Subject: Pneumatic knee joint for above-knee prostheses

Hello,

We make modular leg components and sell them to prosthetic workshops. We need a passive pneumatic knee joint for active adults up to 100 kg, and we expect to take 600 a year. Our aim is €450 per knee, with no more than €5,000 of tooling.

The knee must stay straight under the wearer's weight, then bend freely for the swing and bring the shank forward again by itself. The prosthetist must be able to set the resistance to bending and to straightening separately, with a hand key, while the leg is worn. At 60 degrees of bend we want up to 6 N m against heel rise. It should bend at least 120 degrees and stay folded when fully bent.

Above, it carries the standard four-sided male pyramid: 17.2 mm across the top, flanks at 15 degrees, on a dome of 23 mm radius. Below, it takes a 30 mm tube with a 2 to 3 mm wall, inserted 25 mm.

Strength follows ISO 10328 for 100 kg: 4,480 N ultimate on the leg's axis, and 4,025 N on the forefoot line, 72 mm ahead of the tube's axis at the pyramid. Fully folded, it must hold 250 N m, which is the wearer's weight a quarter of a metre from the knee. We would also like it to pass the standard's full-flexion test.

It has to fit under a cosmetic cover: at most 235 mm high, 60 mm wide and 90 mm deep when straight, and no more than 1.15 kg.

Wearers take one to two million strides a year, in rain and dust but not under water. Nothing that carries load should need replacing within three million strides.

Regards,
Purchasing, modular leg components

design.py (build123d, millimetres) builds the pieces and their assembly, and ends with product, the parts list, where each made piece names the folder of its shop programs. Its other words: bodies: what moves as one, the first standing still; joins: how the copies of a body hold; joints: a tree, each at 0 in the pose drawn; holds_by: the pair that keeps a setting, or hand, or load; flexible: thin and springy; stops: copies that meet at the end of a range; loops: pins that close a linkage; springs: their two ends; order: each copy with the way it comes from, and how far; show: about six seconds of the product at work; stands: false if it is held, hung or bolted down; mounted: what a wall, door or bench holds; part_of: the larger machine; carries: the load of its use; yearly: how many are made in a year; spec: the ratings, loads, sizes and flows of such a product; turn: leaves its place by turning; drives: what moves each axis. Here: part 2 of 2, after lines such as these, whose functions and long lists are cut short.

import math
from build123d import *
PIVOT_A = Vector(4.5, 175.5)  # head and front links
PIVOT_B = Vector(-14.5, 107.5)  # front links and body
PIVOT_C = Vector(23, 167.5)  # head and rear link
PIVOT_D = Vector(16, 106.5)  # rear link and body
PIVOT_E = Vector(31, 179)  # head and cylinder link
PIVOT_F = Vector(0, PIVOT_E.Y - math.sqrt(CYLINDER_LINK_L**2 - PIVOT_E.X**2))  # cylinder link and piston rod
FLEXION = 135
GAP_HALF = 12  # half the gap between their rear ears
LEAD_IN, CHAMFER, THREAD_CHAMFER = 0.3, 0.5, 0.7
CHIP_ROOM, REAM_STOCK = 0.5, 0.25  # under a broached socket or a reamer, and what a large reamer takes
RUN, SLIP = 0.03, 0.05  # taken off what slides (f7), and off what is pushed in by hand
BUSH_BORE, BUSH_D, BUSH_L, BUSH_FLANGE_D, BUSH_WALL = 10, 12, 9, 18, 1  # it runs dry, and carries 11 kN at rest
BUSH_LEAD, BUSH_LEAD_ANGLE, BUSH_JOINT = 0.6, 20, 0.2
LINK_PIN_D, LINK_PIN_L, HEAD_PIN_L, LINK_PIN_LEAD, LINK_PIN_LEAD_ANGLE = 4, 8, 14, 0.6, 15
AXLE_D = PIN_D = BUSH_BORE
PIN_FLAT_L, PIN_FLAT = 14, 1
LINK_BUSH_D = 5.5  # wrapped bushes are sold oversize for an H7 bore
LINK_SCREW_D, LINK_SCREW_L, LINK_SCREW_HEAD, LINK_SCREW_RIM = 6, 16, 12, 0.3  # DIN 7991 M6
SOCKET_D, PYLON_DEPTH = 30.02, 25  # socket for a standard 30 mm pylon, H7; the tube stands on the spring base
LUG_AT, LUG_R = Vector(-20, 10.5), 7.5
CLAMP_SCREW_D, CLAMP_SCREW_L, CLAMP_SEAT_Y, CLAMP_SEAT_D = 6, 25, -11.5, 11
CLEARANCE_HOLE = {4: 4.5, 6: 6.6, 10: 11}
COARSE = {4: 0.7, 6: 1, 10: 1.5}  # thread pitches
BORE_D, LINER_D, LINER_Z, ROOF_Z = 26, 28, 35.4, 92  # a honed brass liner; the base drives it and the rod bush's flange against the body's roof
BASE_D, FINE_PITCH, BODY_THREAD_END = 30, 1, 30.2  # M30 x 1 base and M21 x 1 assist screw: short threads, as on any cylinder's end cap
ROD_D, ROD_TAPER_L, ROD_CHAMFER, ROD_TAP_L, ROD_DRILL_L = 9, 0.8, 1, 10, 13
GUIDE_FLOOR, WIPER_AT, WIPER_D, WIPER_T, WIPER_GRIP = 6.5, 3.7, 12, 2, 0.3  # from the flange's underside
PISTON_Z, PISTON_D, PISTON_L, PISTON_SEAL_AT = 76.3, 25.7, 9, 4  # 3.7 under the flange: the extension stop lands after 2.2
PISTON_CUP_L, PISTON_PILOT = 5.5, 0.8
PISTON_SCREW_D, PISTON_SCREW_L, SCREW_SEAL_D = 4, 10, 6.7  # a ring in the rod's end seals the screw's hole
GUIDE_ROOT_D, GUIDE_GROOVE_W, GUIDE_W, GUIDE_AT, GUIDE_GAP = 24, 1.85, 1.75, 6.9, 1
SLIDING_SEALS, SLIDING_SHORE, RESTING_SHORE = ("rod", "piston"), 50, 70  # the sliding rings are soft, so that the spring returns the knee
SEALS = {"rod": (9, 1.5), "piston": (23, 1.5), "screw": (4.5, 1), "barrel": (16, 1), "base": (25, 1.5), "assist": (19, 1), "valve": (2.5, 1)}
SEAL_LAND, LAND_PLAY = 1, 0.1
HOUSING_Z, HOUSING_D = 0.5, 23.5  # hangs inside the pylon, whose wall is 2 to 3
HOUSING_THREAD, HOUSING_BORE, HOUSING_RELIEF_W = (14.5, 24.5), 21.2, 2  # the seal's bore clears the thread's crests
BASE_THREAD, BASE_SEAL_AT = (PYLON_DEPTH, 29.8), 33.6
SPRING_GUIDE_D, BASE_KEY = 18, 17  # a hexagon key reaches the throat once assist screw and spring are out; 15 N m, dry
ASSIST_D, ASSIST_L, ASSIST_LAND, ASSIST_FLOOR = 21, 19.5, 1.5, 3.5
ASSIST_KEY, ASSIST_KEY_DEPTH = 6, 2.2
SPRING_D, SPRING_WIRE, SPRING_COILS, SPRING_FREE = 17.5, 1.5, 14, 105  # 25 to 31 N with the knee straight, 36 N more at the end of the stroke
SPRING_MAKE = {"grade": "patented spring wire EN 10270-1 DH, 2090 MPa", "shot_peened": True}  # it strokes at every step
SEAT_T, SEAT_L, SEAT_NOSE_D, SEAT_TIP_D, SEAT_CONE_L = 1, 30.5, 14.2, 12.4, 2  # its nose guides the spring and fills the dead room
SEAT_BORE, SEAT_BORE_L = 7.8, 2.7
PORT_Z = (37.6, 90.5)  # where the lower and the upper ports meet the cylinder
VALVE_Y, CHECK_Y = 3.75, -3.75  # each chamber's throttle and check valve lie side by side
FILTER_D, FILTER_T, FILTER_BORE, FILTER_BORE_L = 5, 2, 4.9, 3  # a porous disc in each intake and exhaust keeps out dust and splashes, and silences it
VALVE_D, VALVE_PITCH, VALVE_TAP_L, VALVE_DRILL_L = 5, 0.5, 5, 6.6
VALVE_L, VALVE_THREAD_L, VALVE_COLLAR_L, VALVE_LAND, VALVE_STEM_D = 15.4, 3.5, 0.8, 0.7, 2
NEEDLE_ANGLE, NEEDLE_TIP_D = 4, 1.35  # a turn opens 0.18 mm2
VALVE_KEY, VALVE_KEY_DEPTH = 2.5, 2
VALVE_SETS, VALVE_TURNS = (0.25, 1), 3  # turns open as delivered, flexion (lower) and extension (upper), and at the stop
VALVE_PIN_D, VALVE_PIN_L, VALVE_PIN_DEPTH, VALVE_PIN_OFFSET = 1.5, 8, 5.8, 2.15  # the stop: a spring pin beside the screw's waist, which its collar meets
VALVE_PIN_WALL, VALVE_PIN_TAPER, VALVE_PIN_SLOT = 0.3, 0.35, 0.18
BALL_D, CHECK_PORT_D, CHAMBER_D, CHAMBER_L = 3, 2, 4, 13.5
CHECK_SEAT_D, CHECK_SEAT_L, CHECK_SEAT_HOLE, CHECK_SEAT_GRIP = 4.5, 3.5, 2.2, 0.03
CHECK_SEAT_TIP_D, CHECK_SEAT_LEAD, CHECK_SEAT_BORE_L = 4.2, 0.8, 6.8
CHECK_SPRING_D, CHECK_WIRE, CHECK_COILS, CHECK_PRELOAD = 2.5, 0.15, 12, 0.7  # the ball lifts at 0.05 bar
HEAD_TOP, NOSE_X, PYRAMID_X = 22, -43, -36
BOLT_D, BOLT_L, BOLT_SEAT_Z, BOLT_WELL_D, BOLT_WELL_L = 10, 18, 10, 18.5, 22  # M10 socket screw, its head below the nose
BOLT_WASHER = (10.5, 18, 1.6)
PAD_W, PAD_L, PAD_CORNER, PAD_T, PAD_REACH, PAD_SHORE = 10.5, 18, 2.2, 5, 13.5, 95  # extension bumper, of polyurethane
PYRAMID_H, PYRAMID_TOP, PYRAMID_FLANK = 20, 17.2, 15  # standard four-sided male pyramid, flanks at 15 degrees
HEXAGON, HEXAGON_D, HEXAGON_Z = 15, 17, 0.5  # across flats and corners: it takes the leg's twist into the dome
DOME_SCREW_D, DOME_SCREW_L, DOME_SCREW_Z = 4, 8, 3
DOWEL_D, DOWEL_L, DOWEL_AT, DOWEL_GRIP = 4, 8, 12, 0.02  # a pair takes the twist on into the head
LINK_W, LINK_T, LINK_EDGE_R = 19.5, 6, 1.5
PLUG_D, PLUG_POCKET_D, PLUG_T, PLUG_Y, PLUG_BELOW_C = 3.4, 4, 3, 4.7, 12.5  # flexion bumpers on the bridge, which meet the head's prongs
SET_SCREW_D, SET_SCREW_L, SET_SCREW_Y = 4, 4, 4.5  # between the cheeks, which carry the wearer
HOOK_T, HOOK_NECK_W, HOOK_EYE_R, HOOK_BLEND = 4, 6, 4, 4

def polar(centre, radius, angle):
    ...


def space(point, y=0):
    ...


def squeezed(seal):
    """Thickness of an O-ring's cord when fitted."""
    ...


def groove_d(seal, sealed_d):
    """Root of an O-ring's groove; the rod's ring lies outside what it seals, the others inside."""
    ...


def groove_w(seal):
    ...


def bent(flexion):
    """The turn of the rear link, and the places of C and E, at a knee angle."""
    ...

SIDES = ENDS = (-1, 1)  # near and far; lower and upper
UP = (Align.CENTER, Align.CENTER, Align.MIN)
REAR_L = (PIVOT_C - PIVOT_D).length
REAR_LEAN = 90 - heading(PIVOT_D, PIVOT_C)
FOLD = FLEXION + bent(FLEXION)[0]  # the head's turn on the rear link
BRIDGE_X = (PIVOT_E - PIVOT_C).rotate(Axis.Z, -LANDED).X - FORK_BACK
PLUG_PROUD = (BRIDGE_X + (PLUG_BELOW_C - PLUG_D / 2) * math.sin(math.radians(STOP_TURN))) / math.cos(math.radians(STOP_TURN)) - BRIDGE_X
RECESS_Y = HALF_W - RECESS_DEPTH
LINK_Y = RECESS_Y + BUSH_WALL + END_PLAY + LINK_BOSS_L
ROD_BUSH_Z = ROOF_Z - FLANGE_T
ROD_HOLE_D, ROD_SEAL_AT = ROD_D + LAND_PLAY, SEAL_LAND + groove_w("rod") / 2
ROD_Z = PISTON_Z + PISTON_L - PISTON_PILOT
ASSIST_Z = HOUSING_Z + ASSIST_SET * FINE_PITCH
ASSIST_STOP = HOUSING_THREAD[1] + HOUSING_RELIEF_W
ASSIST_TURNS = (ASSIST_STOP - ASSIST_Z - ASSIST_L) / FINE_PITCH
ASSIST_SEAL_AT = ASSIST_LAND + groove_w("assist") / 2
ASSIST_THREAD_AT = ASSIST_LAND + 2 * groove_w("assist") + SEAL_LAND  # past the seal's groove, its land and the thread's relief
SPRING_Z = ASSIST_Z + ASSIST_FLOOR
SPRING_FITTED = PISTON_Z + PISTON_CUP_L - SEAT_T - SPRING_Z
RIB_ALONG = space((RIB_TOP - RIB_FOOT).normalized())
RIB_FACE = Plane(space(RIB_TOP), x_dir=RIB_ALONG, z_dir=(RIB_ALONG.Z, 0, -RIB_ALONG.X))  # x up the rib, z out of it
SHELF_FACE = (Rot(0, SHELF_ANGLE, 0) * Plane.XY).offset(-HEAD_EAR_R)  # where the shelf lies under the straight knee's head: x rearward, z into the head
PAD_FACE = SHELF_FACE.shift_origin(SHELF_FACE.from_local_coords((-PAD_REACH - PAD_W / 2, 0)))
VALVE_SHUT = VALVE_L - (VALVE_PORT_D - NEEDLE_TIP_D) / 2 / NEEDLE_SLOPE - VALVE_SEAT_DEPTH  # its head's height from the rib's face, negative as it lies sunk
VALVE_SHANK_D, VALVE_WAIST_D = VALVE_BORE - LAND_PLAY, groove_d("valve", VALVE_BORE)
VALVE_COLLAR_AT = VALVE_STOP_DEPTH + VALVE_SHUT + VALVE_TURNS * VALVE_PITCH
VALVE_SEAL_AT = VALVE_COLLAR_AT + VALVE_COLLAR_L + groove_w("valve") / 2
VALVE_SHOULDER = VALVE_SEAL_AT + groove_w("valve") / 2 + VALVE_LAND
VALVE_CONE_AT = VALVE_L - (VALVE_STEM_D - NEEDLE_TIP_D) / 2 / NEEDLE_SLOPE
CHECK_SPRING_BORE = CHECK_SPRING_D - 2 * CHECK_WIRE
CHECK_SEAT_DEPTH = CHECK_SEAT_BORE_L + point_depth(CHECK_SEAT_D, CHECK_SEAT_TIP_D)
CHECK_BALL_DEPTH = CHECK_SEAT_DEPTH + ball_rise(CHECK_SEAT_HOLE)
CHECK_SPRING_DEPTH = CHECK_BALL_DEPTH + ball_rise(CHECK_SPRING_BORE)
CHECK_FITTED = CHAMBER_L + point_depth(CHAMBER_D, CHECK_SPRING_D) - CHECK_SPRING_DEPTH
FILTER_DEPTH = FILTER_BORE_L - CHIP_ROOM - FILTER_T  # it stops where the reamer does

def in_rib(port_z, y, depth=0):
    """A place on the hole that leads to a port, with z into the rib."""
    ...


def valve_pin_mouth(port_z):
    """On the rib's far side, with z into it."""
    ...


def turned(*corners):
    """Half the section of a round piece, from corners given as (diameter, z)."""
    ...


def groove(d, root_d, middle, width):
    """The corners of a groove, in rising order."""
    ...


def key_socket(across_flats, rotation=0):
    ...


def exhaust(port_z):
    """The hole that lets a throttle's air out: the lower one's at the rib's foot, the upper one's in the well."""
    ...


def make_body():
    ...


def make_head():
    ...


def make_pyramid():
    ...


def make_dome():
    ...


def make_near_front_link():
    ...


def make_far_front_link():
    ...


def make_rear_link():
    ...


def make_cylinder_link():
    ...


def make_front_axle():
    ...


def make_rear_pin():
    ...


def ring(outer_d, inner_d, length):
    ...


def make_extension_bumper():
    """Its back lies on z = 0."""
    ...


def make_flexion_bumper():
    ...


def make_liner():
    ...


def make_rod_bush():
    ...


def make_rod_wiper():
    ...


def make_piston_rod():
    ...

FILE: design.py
def make_piston():
    d, cup, hole, pilot = PISTON_D, SPRING_GUIDE_D, CLEARANCE_HOLE[PISTON_SCREW_D], PISTON_L - PISTON_PILOT
    with BuildPart() as piston:
        revolve(turned((hole, PISTON_CUP_L), (cup, PISTON_CUP_L), (cup, CHAMFER), (cup + 2 * CHAMFER, 0), (d - 2 * CHAMFER, 0), (d, CHAMFER),
                       *groove(d, groove_d("piston", BORE_D), PISTON_SEAL_AT, groove_w("piston")), *groove(d, GUIDE_ROOT_D, GUIDE_AT, GUIDE_GROOVE_W),
                       (d, PISTON_L - LEAD_IN), (d - 2 * LEAD_IN, PISTON_L), (ROD_D, PISTON_L), (ROD_D, pilot), (hole, pilot)), Axis.Z)
    return piston.part


def make_guide_ring():
    with BuildPart() as guide:
        add(ring(BORE_D - 2 * RUN, GUIDE_ROOT_D, GUIDE_W))
        with Locations((BORE_D / 2, 0, 0)):
            Box(BORE_D / 2, GUIDE_GAP, GUIDE_W, align=UP, mode=Mode.SUBTRACT)  # split, to open over the piston
    return guide.part


def make_spring_seat():
    with BuildPart() as part:
        revolve(turned((0, 0), (SPRING_D, 0), (SPRING_D, SEAT_T), (SEAT_NOSE_D, SEAT_T), (SEAT_NOSE_D, SEAT_L - SEAT_CONE_L), (SEAT_TIP_D, SEAT_L), (0, SEAT_L)), Axis.Z)
        Hole(SEAT_BORE / 2, SEAT_BORE_L)  # over the piston screw's head
    return part.part


def make_extension_spring():
    return ring(SPRING_D, SPRING_D - 2 * SPRING_WIRE, SPRING_FITTED)


def spring_base_section():
    """Its heights are the body's."""
    land, neck, (low, high) = LINER_D - LAND_PLAY, BASE_D - 2 * THREAD_CHAMFER, BASE_THREAD
    return turned((HOUSING_BORE + 2 * LEAD_IN, HOUSING_Z), (HOUSING_D - 2 * LEAD_IN, HOUSING_Z), (HOUSING_D, HOUSING_Z + LEAD_IN), (HOUSING_D, low),
                  (neck, low), (BASE_D, low + THREAD_CHAMFER), (BASE_D, high - THREAD_CHAMFER), (land, high - THREAD_CHAMFER + (BASE_D - land) / 2),
                  *groove(land, groove_d("base", LINER_D), BASE_SEAL_AT, groove_w("base")), (land, LINER_Z - LEAD_IN), (land - LEAD_IN, LINER_Z),
                  (SPRING_GUIDE_D + 2 * CHAMFER, LINER_Z), (SPRING_GUIDE_D, LINER_Z - CHAMFER), (SPRING_GUIDE_D, ASSIST_STOP),
                  (HOUSING_BORE, ASSIST_STOP), (HOUSING_BORE, HOUSING_THREAD[1]), (ASSIST_D, HOUSING_THREAD[1]), (ASSIST_D, HOUSING_THREAD[0]),
                  (HOUSING_BORE, HOUSING_THREAD[0]), (HOUSING_BORE, HOUSING_Z + LEAD_IN))


def make_spring_base():
    with BuildPart() as base:
        revolve(spring_base_section(), Axis.Z)
        extrude(Plane.XY.offset(ASSIST_STOP) * key_socket(BASE_KEY), LINER_Z - ASSIST_STOP, mode=Mode.SUBTRACT)
    return base.part


def make_assist_screw():
    land, root = HOUSING_BORE - LAND_PLAY, groove_d("assist", HOUSING_BORE)
    with BuildPart() as screw:
        revolve(turned((0, 0), (land - 2 * LEAD_IN, 0), (land, LEAD_IN), *groove(land, root, ASSIST_SEAL_AT, groove_w("assist")),
                       *groove(land, root, ASSIST_THREAD_AT - groove_w("assist") / 2, groove_w("assist"))[:3], (ASSIST_D, ASSIST_THREAD_AT),
                       (ASSIST_D, ASSIST_L - THREAD_CHAMFER), (ASSIST_D - 2 * THREAD_CHAMFER, ASSIST_L), (SPRING_GUIDE_D, ASSIST_L),
                       (SPRING_GUIDE_D, ASSIST_FLOOR), (0, ASSIST_FLOOR)), Axis.Z)
        extrude(key_socket(ASSIST_KEY), ASSIST_KEY_DEPTH, mode=Mode.SUBTRACT)
        Hole(ASSIST_KEY / 2, ASSIST_KEY_DEPTH + CHIP_ROOM)
    return screw.part


def make_valve_screw():
    """Its head at z = 0, its needle toward +z."""
    with BuildPart() as screw:
        revolve(turned((0, 0), (VALVE_D - 2 * LEAD_IN, 0), (VALVE_D, LEAD_IN), (VALVE_D, VALVE_THREAD_L - LEAD_IN), (VALVE_D - 2 * LEAD_IN, VALVE_THREAD_L),
                       (VALVE_WAIST_D, VALVE_THREAD_L), (VALVE_WAIST_D, VALVE_COLLAR_AT), (VALVE_SHANK_D, VALVE_COLLAR_AT),
                       *groove(VALVE_SHANK_D, VALVE_WAIST_D, VALVE_SEAL_AT, groove_w("valve")), (VALVE_SHANK_D, VALVE_SHOULDER),
                       (VALVE_STEM_D, VALVE_SHOULDER), (VALVE_STEM_D, VALVE_CONE_AT), (NEEDLE_TIP_D, VALVE_L), (0, VALVE_L)), Axis.Z)
        extrude(key_socket(VALVE_KEY), VALVE_KEY_DEPTH, mode=Mode.SUBTRACT)
        Hole(VALVE_KEY / 2, VALVE_KEY_DEPTH + CHIP_ROOM)
    return screw.part


def make_check_seat():
    """The ball lies on its end at z = 0."""
    d = CHECK_SEAT_D + CHECK_SEAT_GRIP
    with BuildPart() as part:
        revolve(turned((CHECK_SEAT_HOLE, 0), (CHECK_SEAT_TIP_D, 0), (d, -CHECK_SEAT_LEAD), (d, -CHECK_SEAT_L), (CHECK_SEAT_HOLE, -CHECK_SEAT_L)), Axis.Z)
    return part.part


def make_check_spring():
    return ring(CHECK_SPRING_D, CHECK_SPRING_BORE, CHECK_FITTED)


# ---- Bought parts ----
def screw(d, length, head, key, key_depth):
    """head: its corners as (diameter, z), from the shank up."""
    tip = min(0.12 * d, 0.6)
    with BuildPart() as part:
        revolve(turned((0, -length), (d - 2 * tip, -length), (d, tip - length), *head, (0, head[-1][1])), Axis.Z)
        extrude(Plane.XY.offset(head[-1][1]) * key_socket(key), -key_depth, mode=Mode.SUBTRACT)
    return part.part


def make_link_screw():
    cone = (LINK_SCREW_HEAD - LINK_SCREW_D) / 2
    return screw(LINK_SCREW_D, LINK_SCREW_L, [(LINK_SCREW_D, -LINK_SCREW_RIM - cone), (LINK_SCREW_HEAD, -LINK_SCREW_RIM), (LINK_SCREW_HEAD, 0)], 4, 2.5)


def make_clamp_screw():
    return screw(CLAMP_SCREW_D, CLAMP_SCREW_L, [(CLAMP_SCREW_D, 0), (10, 0), (10, 5.4), (9, 6)], 5, 3.3)


def make_pyramid_bolt():
    return screw(BOLT_D, BOLT_L, [(BOLT_D, 0), (16, 0), (16, 9), (14.2, 10)], 8, 5.5)


def make_piston_screw():
    return screw(PISTON_SCREW_D, PISTON_SCREW_L, [(PISTON_SCREW_D, 0), (7.6, 0), (7.6, 0.33), (6.9, 0.88), (3.1, 2.2)], 2.5, 1.3)


def make_set_screw(d, length):
    return screw(d, length, [(d, 0)], d / 2, 0.39 * length)


def make_bolt_washer():
    return ring(BOLT_WASHER[1], BOLT_WASHER[0], BOLT_WASHER[2])


def make_dome_dowel():
    with BuildPart() as dowel:
        Cylinder(DOWEL_D / 2, DOWEL_L, align=UP)
        chamfer(dowel.edges().filter_by(GeomType.CIRCLE), DOWEL_D / 10)
    return dowel.part


def make_link_bush():
    # A wrapped bush as fitted, without its seam
    with BuildPart() as bush:
        add(ring(LINK_BUSH_D, LINK_PIN_D, HOOK_T))
        chamfer(bush.edges().filter_by(GeomType.CIRCLE), LEAD_IN / 2)
    return bush.part


def make_pivot_bush():
    """Its flange stands on z = 0."""
    end, lead = BUSH_WALL - BUSH_L, BUSH_LEAD * math.tan(math.radians(BUSH_LEAD_ANGLE))
    with BuildPart() as bush:
        revolve(turned((BUSH_BORE, end), (BUSH_D - 2 * lead, end), (BUSH_D, end + BUSH_LEAD), (BUSH_D, 0), (BUSH_FLANGE_D, 0), (BUSH_FLANGE_D, BUSH_WALL), (BUSH_BORE, BUSH_WALL)), Axis.Z)
        fillet(bush.edges().filter_by(GeomType.CIRCLE).group_by(Axis.Z)[-1].sort_by(SortBy.RADIUS)[0], 0.9 * BUSH_WALL)  # the bend
        with Locations((0, -BUSH_FLANGE_D / 2, 0)):
            Box(BUSH_JOINT, BUSH_FLANGE_D, 3 * BUSH_L, mode=Mode.SUBTRACT)
    return bush.part


def make_hardened_pin(length):
    tip = LINK_PIN_D - 2 * LINK_PIN_LEAD * math.tan(math.radians(LINK_PIN_LEAD_ANGLE))
    with BuildPart() as pin:
        revolve(turned((0, 0), (tip, 0), (LINK_PIN_D, LINK_PIN_LEAD), (LINK_PIN_D, length), (0, length)), Axis.Z)
        fillet(pin.edges().sort_by(Axis.Z)[-1], LEAD_IN)  # the end that is struck
    return pin.part


def make_o_ring(seal):
    bore, cord = SEALS[seal]
    with BuildPart() as o_ring:
        Torus((bore + cord) / 2, cord / 2)
    return o_ring.part


def make_check_ball():
    with BuildPart() as ball:
        Sphere(BALL_D / 2)
    return ball.part


def make_filter():
    with BuildPart() as disc:
        Cylinder(FILTER_D / 2, FILTER_T, align=UP)
    return disc.part


def make_valve_pin():
    with BuildPart() as pin:
        Cylinder(VALVE_PIN_D / 2, VALVE_PIN_L, align=UP)
        chamfer(pin.edges().filter_by(GeomType.CIRCLE), VALVE_PIN_TAPER, VALVE_PIN_WALL / 2, reference=pin.faces().filter_by(GeomType.CYLINDER)[0])
        Hole(VALVE_PIN_D / 2 - VALVE_PIN_WALL)
        Box(VALVE_PIN_D, VALVE_PIN_SLOT, VALVE_PIN_L, align=(Align.MIN, Align.CENTER, Align.MIN), mode=Mode.SUBTRACT)
    return pin.part


# ---- Places ----
def across(pivot, y, way):
    """On a pivot's axis at y, with z along +y (way 1) or -y."""
    return Plane(space(pivot, y), x_dir=(1, 0, 0), z_dir=(0, way, 0)).location


FRONT_PIVOTS, REAR_PIVOTS = (PIVOT_B, PIVOT_A), (PIVOT_D, PIVOT_C)
HEAD_PLACE = Pos(space(PIVOT_C))
DOME_PLACE = HEAD_PLACE * Pos(PYRAMID_X, 0, HEAD_TOP)
BOLT_PLACE = HEAD_PLACE * Pos(PYRAMID_X, 0, BOLT_SEAT_Z) * Rot(180, 0, 0)
REAR_PLACE = Pos(space(PIVOT_D)) * Rot(0, REAR_LEAN, 0)
VALVE_PLACES = [in_rib(z, VALVE_Y, -VALVE_SHUT - turns * VALVE_PITCH).location for z, turns in zip(PORT_Z, VALVE_SETS)]
FILTER_MOUTHS = [in_rib(z, CHECK_Y) for z in PORT_Z] + [exhaust(z)[0] for z in PORT_Z]

if __name__ == "__main__":
    axle, pin, link_screw, ball = make_front_axle(), make_rear_pin(), make_link_screw(), make_check_ball()
    pivot_bush, link_bush, flexion_bumper, dowel = make_pivot_bush(), make_link_bush(), make_flexion_bumper(), make_dome_dowel()
    pin_screw, check_seat, air_filter, valve_pin = make_set_screw(SET_SCREW_D, SET_SCREW_L), make_check_seat(), make_filter(), make_valve_pin()
    valve_screw, valve_seal, check_spring = make_valve_screw(), make_o_ring("valve"), make_check_spring()
    assembly = Compound(children=[
        Location() * make_body(),  # Body-1
        HEAD_PLACE * make_head(),  # Head-1
        DOME_PLACE * make_dome(),  # Dome-1
        DOME_PLACE * make_pyramid(),  # Pyramid-1
        *[DOME_PLACE * Pos(0, side * DOWEL_AT, -DOWEL_L / 2) * dowel for side in SIDES],  # Dome dowel
        DOME_PLACE * Pos((SLIP - HEXAGON) / 2 - DOME_SCREW_L, 0, DOME_SCREW_Z) * Rot(0, -90, 0) * make_set_screw(DOME_SCREW_D, DOME_SCREW_L),  # Dome set screw-1
        BOLT_PLACE * make_bolt_washer(),  # Bolt washer-1
        BOLT_PLACE * Pos(0, 0, BOLT_WASHER[2]) * make_pyramid_bolt(),  # Pyramid bolt-1
        HEAD_PLACE * PAD_FACE.location * Pos(0, 0, PAD_T) * Rot(180, 0, 0) * make_extension_bumper(),  # Extension bumper-1
        Pos(space(PIVOT_B, -LINK_Y)) * make_near_front_link(),  # Near front link-1
        Pos(space(PIVOT_B, LINK_Y)) * make_far_front_link(),  # Far front link-1
        *[across(pivot, 0, 1) * axle for pivot in FRONT_PIVOTS],  # Front axle
        *[across(pivot, side * (LINK_Y + LINK_T), side) * link_screw for pivot in FRONT_PIVOTS for side in SIDES],  # Link screw
        *[across(pivot, side * RECESS_Y, side) * pivot_bush for pivot in FRONT_PIVOTS for side in SIDES],  # Axle bush
        REAR_PLACE * make_rear_link(),  # Rear link-1
        *[REAR_PLACE * Pos(0, 0, z) * Rot(90, 0, 0) * pin for z in (0, REAR_L)],  # Rear pin
        *[REAR_PLACE * Pos(PIN_D / 2 - PIN_FLAT + SET_SCREW_L, side * SET_SCREW_Y, z) * Rot(0, 90, 0) * pin_screw for z in (0, REAR_L) for side in SIDES],  # Pin set screw
        *[across(pivot, side * GAP_HALF, -side) * pivot_bush for pivot in REAR_PIVOTS for side in SIDES],  # Pin bush
        *[REAR_PLACE * Pos(BRIDGE_X + PLUG_PROUD - PLUG_T, side * PLUG_Y, REAR_L - PLUG_BELOW_C) * Rot(0, 90, 0) * flexion_bumper for side in SIDES],  # Flexion bumper
        across(PIVOT_F, HOOK_T / 2, -1) * make_cylinder_link(),  # Cylinder link-1
        *[across(pivot, HOOK_T / 2, -1) * link_bush for pivot in (PIVOT_F, PIVOT_E)],  # Link bush
        across(PIVOT_F, LINK_PIN_L / 2, -1) * make_hardened_pin(LINK_PIN_L),  # Link pin-1
        across(PIVOT_E, HEAD_PIN_L / 2, -1) * make_hardened_pin(HEAD_PIN_L),  # Head pin-1
        Pos(0, 0, ROD_Z) * make_piston_rod(),  # Piston rod-1
        Pos(0, 0, ROD_Z + squeezed("screw") / 2) * make_o_ring("screw"),  # Screw seal-1
        Pos(0, 0, PISTON_Z) * make_piston(),  # Piston-1
        Pos(0, 0, PISTON_Z + PISTON_SEAL_AT) * make_o_ring("piston"),  # Piston seal-1
        Pos(0, 0, PISTON_Z + GUIDE_AT - GUIDE_W / 2) * Rot(0, 0, 90) * make_guide_ring(),  # Guide ring-1
        Pos(0, 0, PISTON_Z + PISTON_CUP_L) * Rot(180, 0, 0) * make_piston_screw(),  # Piston screw-1
        Pos(0, 0, PISTON_Z + PISTON_CUP_L) * Rot(180, 0, 0) * make_spring_seat(),  # Spring seat-1
        Pos(0, 0, SPRING_Z) * make_extension_spring(),  # Extension spring-1
        Pos(0, 0, ROD_BUSH_Z) * make_rod_bush(),  # Rod bush-1
        Pos(0, 0, ROD_BUSH_Z + ROD_SEAL_AT) * make_o_ring("rod"),  # Rod seal-1
        Pos(0, 0, ROD_BUSH_Z + WIPER_AT) * make_rod_wiper(),  # Rod wiper-1
        Pos(0, 0, ROOF_Z + squeezed("barrel") / 2) * make_o_ring("barrel"),  # Barrel seal-1
        Pos(0, 0, LINER_Z) * make_liner(),  # Liner-1
        Location() * make_spring_base(),  # Spring base-1
        Pos(0, 0, BASE_SEAL_AT) * make_o_ring("base"),  # Base seal-1
        Pos(0, 0, ASSIST_Z) * make_assist_screw(),  # Assist screw-1
        Pos(0, 0, ASSIST_Z + ASSIST_SEAL_AT) * make_o_ring("assist"),  # Assist seal-1
        *[place * valve_screw for place in VALVE_PLACES],  # Valve screw
        *[place * Pos(0, 0, VALVE_SEAL_AT) * valve_seal for place in VALVE_PLACES],  # Valve seal
        *[valve_pin_mouth(z).location * valve_pin for z in PORT_Z],  # Valve pin
        *[in_rib(z, CHECK_Y, CHECK_BALL_DEPTH).location * ball for z in PORT_Z],  # Check ball
        *[in_rib(z, CHECK_Y, CHECK_SPRING_DEPTH).location * check_spring for z in PORT_Z],  # Check spring
        *[in_rib(z, CHECK_Y, CHECK_SEAT_DEPTH).location * check_seat for z in PORT_Z],  # Check seat
        *[mouth.location * Pos(0, 0, FILTER_DEPTH) * air_filter for mouth in FILTER_MOUTHS],  # Filter
        across(LUG_AT, CLAMP_SEAT_Y, -1) * make_clamp_screw(),  # Clamp screw-1
    ])


def made(name, material, finish, **more):
    return {name: {"folder": name.lower().replace(" ", "_"), "material": material, "finish": finish, **more}}


def thread(male, d, pitch, start, end):
    return {"male": male, "d": d, "pitch": pitch, "from": start, "to": end}


def axial_thread(male, d, pitch, start, end):
    return thread(male, d, pitch, (0, 0, start), (0, 0, end))


def copies(name, *numbers):
    return [f"{name}-{n}" for n in numbers]


def put(names, way, travel, **more):
    return {"put": names.split(", "), "from": way, "travel": travel, **more}


def pin_bushes(numbers, way):
    """The near and the far one come into the gap from the given way, and are drawn into their ears."""
    return [{"put": [f"Pin bush-{n}"], "path": [(0, -side * BUSH_L, 0), Vector(way) * 30]} for n, side in zip(numbers, SIDES)]


def setting(name, body, at, axis, pitch, turns, **more):
    return {"name": name, "type": "screw", "on": "body", "moves": body, "at": at, "axis": axis, "pitch": pitch, "range": [360 * t for t in turns], **more}


ALUMINIUM, TURNED_ALUMINIUM = "aluminium 7075-T6", "aluminium 6061-T6"
ABOVE, BELOW, NEAR, FAR, FRONT, REAR = (0, 0, 1), (0, 0, -1), (0, -1, 0), (0, 1, 0), (-1, 0, 0), (1, 0, 0)
LINK_REAR = space(polar((0, 0), 1, -REAR_LEAN))
WRAPPED = {"material": "mild steel strip with sintered bronze and PTFE lining", "finish": "tin-plated steel"}
PIVOT_BUSH = {"bought": f"flanged composite bush {BUSH_BORE} x {BUSH_D} x {BUSH_L}, flange {BUSH_FLANGE_D}", **WRAPPED, "grams": 3.39}
STAINLESS_PIN = {"material": "hardened stainless steel 420, 52 HRC", "finish": "stainless steel"}
STAINLESS_SCREW = {"material": "stainless steel A2", "finish": "stainless steel"}
LINK_BLUE = "#3877c2 anodised"
WEARER_KG = 100

PEAK_BAR = 20  # a quick squat or a kick with the throttle shut; walking gives 1 to 6
SQUAT_NM = 250  # the flexion stop's rating: the wearer's weight on the folded knee, a quarter of a metre from it
ASSIST_OUT = math.ceil((ASSIST_Z + ASSIST_L) / FINE_PITCH)
THROTTLES = list(zip((1, 2), ("flexion", "extension"), PORT_Z, VALVE_SETS))


def fold_at(flexion):
    return flexion + bent(flexion)[0]


# The knee is passive: it has no motor, cable, board or supply. Its one circuit is air. Each chamber fills freely through a filter and its check ball,
# and empties only through its own throttle: the lower one in flexion, the upper one in extension. So the cushion has a full charge at any flexion setting.
product = {
    "name": "Five-bar pneumatic prosthetic knee",
    "yearly": 600,
    "part_of": "above-knee prosthesis",
    "stands": False,
    "mounted": ["Body-1"],  # by its clamp, on the pylon
    "pieces": {
        **made("Body", ALUMINIUM, "black anodised", threads=[
            axial_thread(False, BASE_D, FINE_PITCH, PYLON_DEPTH, BODY_THREAD_END),
            *[thread(False, VALVE_D, VALVE_PITCH, in_rib(z, VALVE_Y).origin, in_rib(z, VALVE_Y, VALVE_TAP_L).origin) for z in PORT_Z]]),
        **made("Head", ALUMINIUM, "anodised aluminium"),
        **made("Near front link", ALUMINIUM, LINK_BLUE),
        **made("Far front link", ALUMINIUM, LINK_BLUE),
        **made("Rear link", "stainless steel 420", "stainless steel"),
        **made("Cylinder link", "stainless steel 420", "stainless steel"),
        **made("Pyramid", "stainless steel 420", "polished stainless steel"),
        **made("Dome", "stainless steel 420", "polished stainless steel"),
        **made("Front axle", "stainless steel 420", "ground steel"),
        **made("Rear pin", "stainless steel 420", "polished stainless steel"),
        **made("Extension bumper", "TPU", "black rubber", hardness=f"{PAD_SHORE} Shore A"),
        **made("Flexion bumper", "rubber NBR", "black rubber"),
        **made("Piston rod", "stainless steel 420", "ground steel"),
        **made("Piston", TURNED_ALUMINIUM, "aluminium"),
        **made("Guide ring", "PTFE", "white plastic", flexible=True),
        **made("Liner", "brass C360", "brass"),
        **made("Rod bush", "phosphor bronze", "bronze"),
        **made("Rod wiper", "felt", "felt"),
        **made("Spring seat", "acetal (POM)", "white plastic"),
        **made("Extension spring", "spring steel", "steel", **SPRING_MAKE),
        **made("Spring base", ALUMINIUM, "anodised aluminium", threads=[
            axial_thread(True, BASE_D, FINE_PITCH, *BASE_THREAD), axial_thread(False, ASSIST_D, FINE_PITCH, *HOUSING_THREAD)]),
        **made("Assist screw", "stainless steel 303", "stainless steel", threads=[axial_thread(True, ASSIST_D, FINE_PITCH, ASSIST_THREAD_AT, ASSIST_L)]),
        **made("Valve screw", "brass C360", "brass", threads=[axial_thread(True, VALVE_D, VALVE_PITCH, 0, VALVE_THREAD_L)]),
        **made("Check seat", "brass C360", "brass"),
        **made("Check spring", "stainless steel 304", "stainless steel"),
        "Link screw": {"bought": f"countersunk socket screw DIN 7991 M{LINK_SCREW_D}x{LINK_SCREW_L}", **STAINLESS_SCREW, "grams": 3.8,
                       "threads": [axial_thread(True, LINK_SCREW_D, COARSE[LINK_SCREW_D], (LINK_SCREW_D - LINK_SCREW_HEAD) / 2 - LINK_SCREW_RIM, -LINK_SCREW_L)]},
        "Clamp screw": {"bought": f"ISO4762 M{CLAMP_SCREW_D}x{CLAMP_SCREW_L}", "finish": "zinc steel"},  # class 10.9, 12 N m on the pylon
        "Pyramid bolt": {"bought": f"ISO4762 M{BOLT_D}x{BOLT_L}", "finish": "blackened steel"},  # class 10.9, 30 N m
        "Bolt washer": {"bought": "washer ISO 7092 M10, 10.5 x 18 x 1.6", "material": "hardened steel", "finish": "blackened steel", "grams": 2.1},
        "Dome set screw": {"bought": f"ISO4026 M{DOME_SCREW_D}x{DOME_SCREW_L}", "finish": "blackened steel"},
        "Dome dowel": {"bought": f"ISO2338 {DOWEL_D}x{DOWEL_L}"},
        "Pin set screw": {"bought": f"ISO4026 M{SET_SCREW_D}x{SET_SCREW_L}", **STAINLESS_SCREW},
        "Piston screw": {"bought": f"ISO7380 M{PISTON_SCREW_D}x{PISTON_SCREW_L}"},
        "Check ball": {"bought": f"BALL {BALL_D}", "material": "stainless steel 420", "finish": "polished stainless steel"},
        "Filter": {"bought": f"porous sintered polyethylene filter disc {FILTER_D} x {FILTER_T}, 40 um", "material": "HDPE", "finish": "black plastic", "grams": 0.02},
        "Valve pin": {"bought": f"slotted spring pin ISO 8752 {VALVE_PIN_D} x {VALVE_PIN_L}, stainless", "material": "stainless spring steel 301", "finish": "stainless steel",
                      "grams": 0.066, "flexible": True},
        "Axle bush": PIVOT_BUSH,
        "Pin bush": PIVOT_BUSH,
        "Link pin": {"bought": f"hardened stainless dowel pin {LINK_PIN_D} h6 x {LINK_PIN_L}", **STAINLESS_PIN, "grams": 0.77},
        "Head pin": {"bought": f"hardened stainless dowel pin {LINK_PIN_D} h6 x {HEAD_PIN_L}", **STAINLESS_PIN, "grams": 1.35},
        "Link bush": {"bought": "wrapped composite bush 4 x 5.5 x 4", **WRAPPED, "grams": 0.34},
        **{f"{seal.capitalize()} seal": {"bought": f"ORING {bore}x{cord}", "material": f"rubber NBR, {SLIDING_SHORE if seal in SLIDING_SEALS else RESTING_SHORE} Shore A"}
           for seal, (bore, cord) in SEALS.items()},
    },
    "bodies": {
        "body": ["Body-1"],
        "rear link": ["Rear link-1", *copies("Rear pin", 1, 2), *copies("Pin set screw", 1, 2, 3, 4), *copies("Flexion bumper", 1, 2)],
        "head": ["Head-1", "Dome-1", "Pyramid-1", *copies("Dome dowel", 1, 2), "Dome set screw-1", "Bolt washer-1", "Pyramid bolt-1", "Extension bumper-1",
                 "Head pin-1", *copies("Axle bush", 3, 4), *copies("Pin bush", 3, 4)],
        "front links": ["Near front link-1", "Far front link-1", *copies("Front axle", 1, 2), *copies("Link screw", 1, 2, 3, 4)],
        "cylinder link": ["Cylinder link-1", *copies("Link bush", 1, 2)],
        "piston": ["Piston rod-1", "Screw seal-1", "Piston-1", "Piston seal-1", "Guide ring-1", "Piston screw-1", "Spring seat-1", "Link pin-1"],
        **{f"{name} screw": [f"Valve screw-{n}", f"Valve seal-{n}"] for n, name, _, _ in THROTTLES},
        "assist screw": ["Assist screw-1", "Assist seal-1"],
    },
    # Link screws, set screws, piston screw and pyramid bolt go in with medium threadlocker,
    # and the check seats with a film of sealant; no join names these
    "joins": [
        *[[f"{name} bush-{n}", "Body-1" if n < 3 else "Head-1", "press"] for name in ("Axle", "Pin") for n in (1, 2, 3, 4)],
        *[[bush, "Cylinder link-1", "press"] for bush in copies("Link bush", 1, 2)],
        *[[plug, "Body-1", "press"] for plug in (*copies("Check seat", 1, 2), *copies("Filter", 1, 2, 3, 4), *copies("Valve pin", 1, 2))],
        *[[plug, "Rear link-1", "glue"] for plug in copies("Flexion bumper", 1, 2)],
        *[[dowel, "Head-1", "press"] for dowel in copies("Dome dowel", 1, 2)],
        ["Link pin-1", "Piston rod-1", "press"], ["Head pin-1", "Head-1", "press"], ["Extension bumper-1", "Head-1", "press"],
        ["Liner-1", "Body-1", "glue"],  # retaining compound, which seals it; the base is tightened before this sets
    ],
    "joints": [
        {"name": "rear link", "type": "hinge", "on": "body", "moves": "rear link", "at": space(PIVOT_D), "axis": FAR},
        {"name": "knee", "type": "hinge", "on": "rear link", "moves": "head", "at": space(PIVOT_C), "axis": FAR, "range": [0, FOLD],  # the head on the rear link, over 135 degrees of flexion
         "holds_by": "load"},  # the wearer's hip swings it; spring and body weight hold it straight
        {"name": "front links", "type": "hinge", "on": "body", "moves": "front links", "at": space(PIVOT_B), "axis": FAR},
        {"name": "piston", "type": "slide", "on": "body", "moves": "piston", "at": (0, 0, PISTON_Z), "axis": ABOVE},
        {"name": "cylinder link", "type": "hinge", "on": "piston", "moves": "cylinder link", "at": space(PIVOT_F), "axis": FAR},
        *[setting(f"{name} valve", f"{name} screw", in_rib(z, VALVE_Y).origin, RIB_FACE.z_dir, VALVE_PITCH, (-turns, VALVE_TURNS - turns)) for _, name, z, turns in THROTTLES],
        setting("extension assist", "assist screw", (0, 0, ASSIST_Z), ABOVE, FINE_PITCH, (-ASSIST_OUT, ASSIST_TURNS), comes_out=True),
    ],
    "loops": [
        {"between": ["head", "front links"], "at": space(PIVOT_A), "axis": FAR},
        {"between": ["head", "cylinder link"], "at": space(PIVOT_E), "axis": FAR},
    ],
    # The knee's stops are first touch: the bumpers give 1.3 degrees more in extension and 4.5 in flexion before metal lands
    "stops": [
        {"joint": "knee", "at": 0, "between": ["Extension bumper-1", "Rear link-1"]},
        {"joint": "knee", "at": FOLD, "between": ["Head-1", "Flexion bumper-1"]},
        *[{"joint": f"{name} valve", "at": -360 * turns, "between": [f"Valve screw-{n}", "Body-1"]} for n, name, _, turns in THROTTLES],
        *[{"joint": f"{name} valve", "at": 360 * (VALVE_TURNS - turns), "between": [f"Valve screw-{n}", f"Valve pin-{n}"]} for n, name, _, turns in THROTTLES],
        {"joint": "extension assist", "at": 360 * ASSIST_TURNS, "between": ["Assist screw-1", "Spring base-1"]},
    ],
    "springs": [{"copy": "Extension spring-1", "from": ["assist screw", (0, 0, SPRING_Z)], "to": ["piston", (0, 0, SPRING_Z + SPRING_FITTED)]}],
    # Seals, bore and rod bush are greased and the wiper is oiled as they go in; the shut valves are leak-tested before the links are fitted
    "order": [
        {"put": ["Body-1"]},
        put("Axle bush-1", NEAR, 20), put("Axle bush-2", FAR, 20), *pin_bushes((1, 2), REAR),
        *[put(f"{name}-1, {name}-2", RIB_FACE.z_dir, 20) for name in ("Check spring", "Check ball", "Check seat", "Filter")],
        put("Filter-3", -RIB_ALONG, 25), put("Filter-4", ABOVE, 30),
        *[step for n in (1, 2) for step in (
            {"group": f"valve {n}", "steps": [{"put": [f"Valve screw-{n}"]}, put(f"Valve seal-{n}", -RIB_FACE.z_dir, 10)]},
            put(f"@valve {n}", RIB_FACE.z_dir, 20))],
        put("Valve pin-1, Valve pin-2", FAR, 25),
        {"group": "rod bush", "steps": [{"put": ["Rod bush-1"]}, put("Rod wiper-1", BELOW, 10), put("Rod seal-1", BELOW, 10), put("Barrel seal-1", ABOVE, 55)]},
        put("@rod bush", BELOW, 145),
        put("Liner-1", BELOW, 95),
        {"group": "cylinder link", "steps": [{"put": ["Cylinder link-1"]}, put("Link bush-1, Link bush-2", NEAR, 10)]},
        {"group": "rod", "steps": [{"put": ["Piston rod-1"]}, put("@cylinder link", ABOVE, 15), put("Link pin-1", NEAR, 15), put("Screw seal-1", BELOW, 10)]},
        put("@rod", ABOVE, 60),
        {"group": "piston", "steps": [{"put": ["Piston-1"]}, put("Piston seal-1", BELOW, 15), put("Guide ring-1", ABOVE, 10)]},
        put("@piston", BELOW, 95),
        put("Piston screw-1", BELOW, 100),
        put("Spring seat-1", BELOW, 90),
        {"group": "base", "steps": [{"put": ["Spring base-1"]}, put("Base seal-1", ABOVE, 10)]},
        put("@base", BELOW, 40),
        put("Extension spring-1", BELOW, 90),
        {"group": "assist", "steps": [{"put": ["Assist screw-1"]}, put("Assist seal-1", BELOW, 10)]},
        put("@assist", BELOW, 30),
        put("Clamp screw-1", NEAR, 40),
        {"group": "rear link", "steps": [{"put": ["Rear link-1"]}, put("Flexion bumper-1, Flexion bumper-2", LINK_REAR, 25)]},
        {"put": ["@rear link"], "turn": {"at": space(PIVOT_B), "axis": NEAR, "angle": 15}, "path": [(32, 0, 34), (35, 0, 8)]},  # its window goes over the cylinder link
        put("Rear pin-1", NEAR, 45),
        put("Pin set screw-1, Pin set screw-2", LINK_REAR, 15),
        {"group": "head", "steps": [
            {"put": ["Head-1"]}, put("Axle bush-3", NEAR, 20), put("Axle bush-4", FAR, 20), *pin_bushes((3, 4), SHELF_FACE.x_dir),
            put("Extension bumper-1", -SHELF_FACE.z_dir, 10), put("Dome dowel-1, Dome dowel-2", ABOVE, 10),
            put("Dome-1", ABOVE, 10), put("Pyramid-1", ABOVE, 20), put("Bolt washer-1", BELOW, 25), put("Pyramid bolt-1", BELOW, 35), put("Dome set screw-1", FRONT, 15)]},
        put("@head", ABOVE, 35),
        put("Rear pin-2", NEAR, 45),
        put("Pin set screw-3, Pin set screw-4", LINK_REAR, 20),
        put("Head pin-1", NEAR, 30),
        put("Front axle-1, Front axle-2", NEAR, 50),
        put("Near front link-1", NEAR, 10),
        put("Far front link-1", FAR, 10),
        put("Link screw-1, Link screw-3", NEAR, 20),
        put("Link screw-2, Link screw-4", FAR, 20),
    ],
    "show": [
        *[{"move": {"knee": fold_at(flexion)}, "seconds": seconds} for flexion, seconds in ((65, 0.7), (0, 0.7), (65, 0.6), (0, 0.6), (FLEXION, 1.8), (0, 1.6))],
    ],
    "drives": [],
    "carries": [{"on": ["Pyramid-1"], "newtons": 10 * WEARER_KG}],
    "spec": {
        "grams": 900,
        "loads": [{"in": "Body-1", "bar": PEAK_BAR},
                  {"on": "Pyramid-1", "newtons": 4480, "way": BELOW},  # the ultimate forces of ISO 10328 for 100 kg, on the axis and on the forefoot's line
                  {"on": "Pyramid-1", "newtons": 4025, "way": BELOW, "at": (-72, 0, PIVOT_C.Y + HEAD_TOP + PYRAMID_H)},
                  {"joint": "knee", "newton_metres": round(SQUAT_NM / (fold_at(FLEXION + 1) - FOLD))}],  # on the flexion stop, as the linkage raises it
        "flows": [{"of": "air", "bar": PEAK_BAR, "in": (BORE_D / 2 - 2, 0, chamber_z), "out": exhaust(z)[0].from_local_coords((0, 0, FILTER_BORE_L + 0.5)), "bore": 0.1,
                   "open": {f"{name} valve": 360 * (VALVE_TURNS - turns)}, "shut": {f"{name} valve": -360 * turns}}
                  for (_, name, z, turns), chamber_z in zip(THROTTLES, (PISTON_Z - 2, ROD_BUSH_Z - 2))],
    },
}
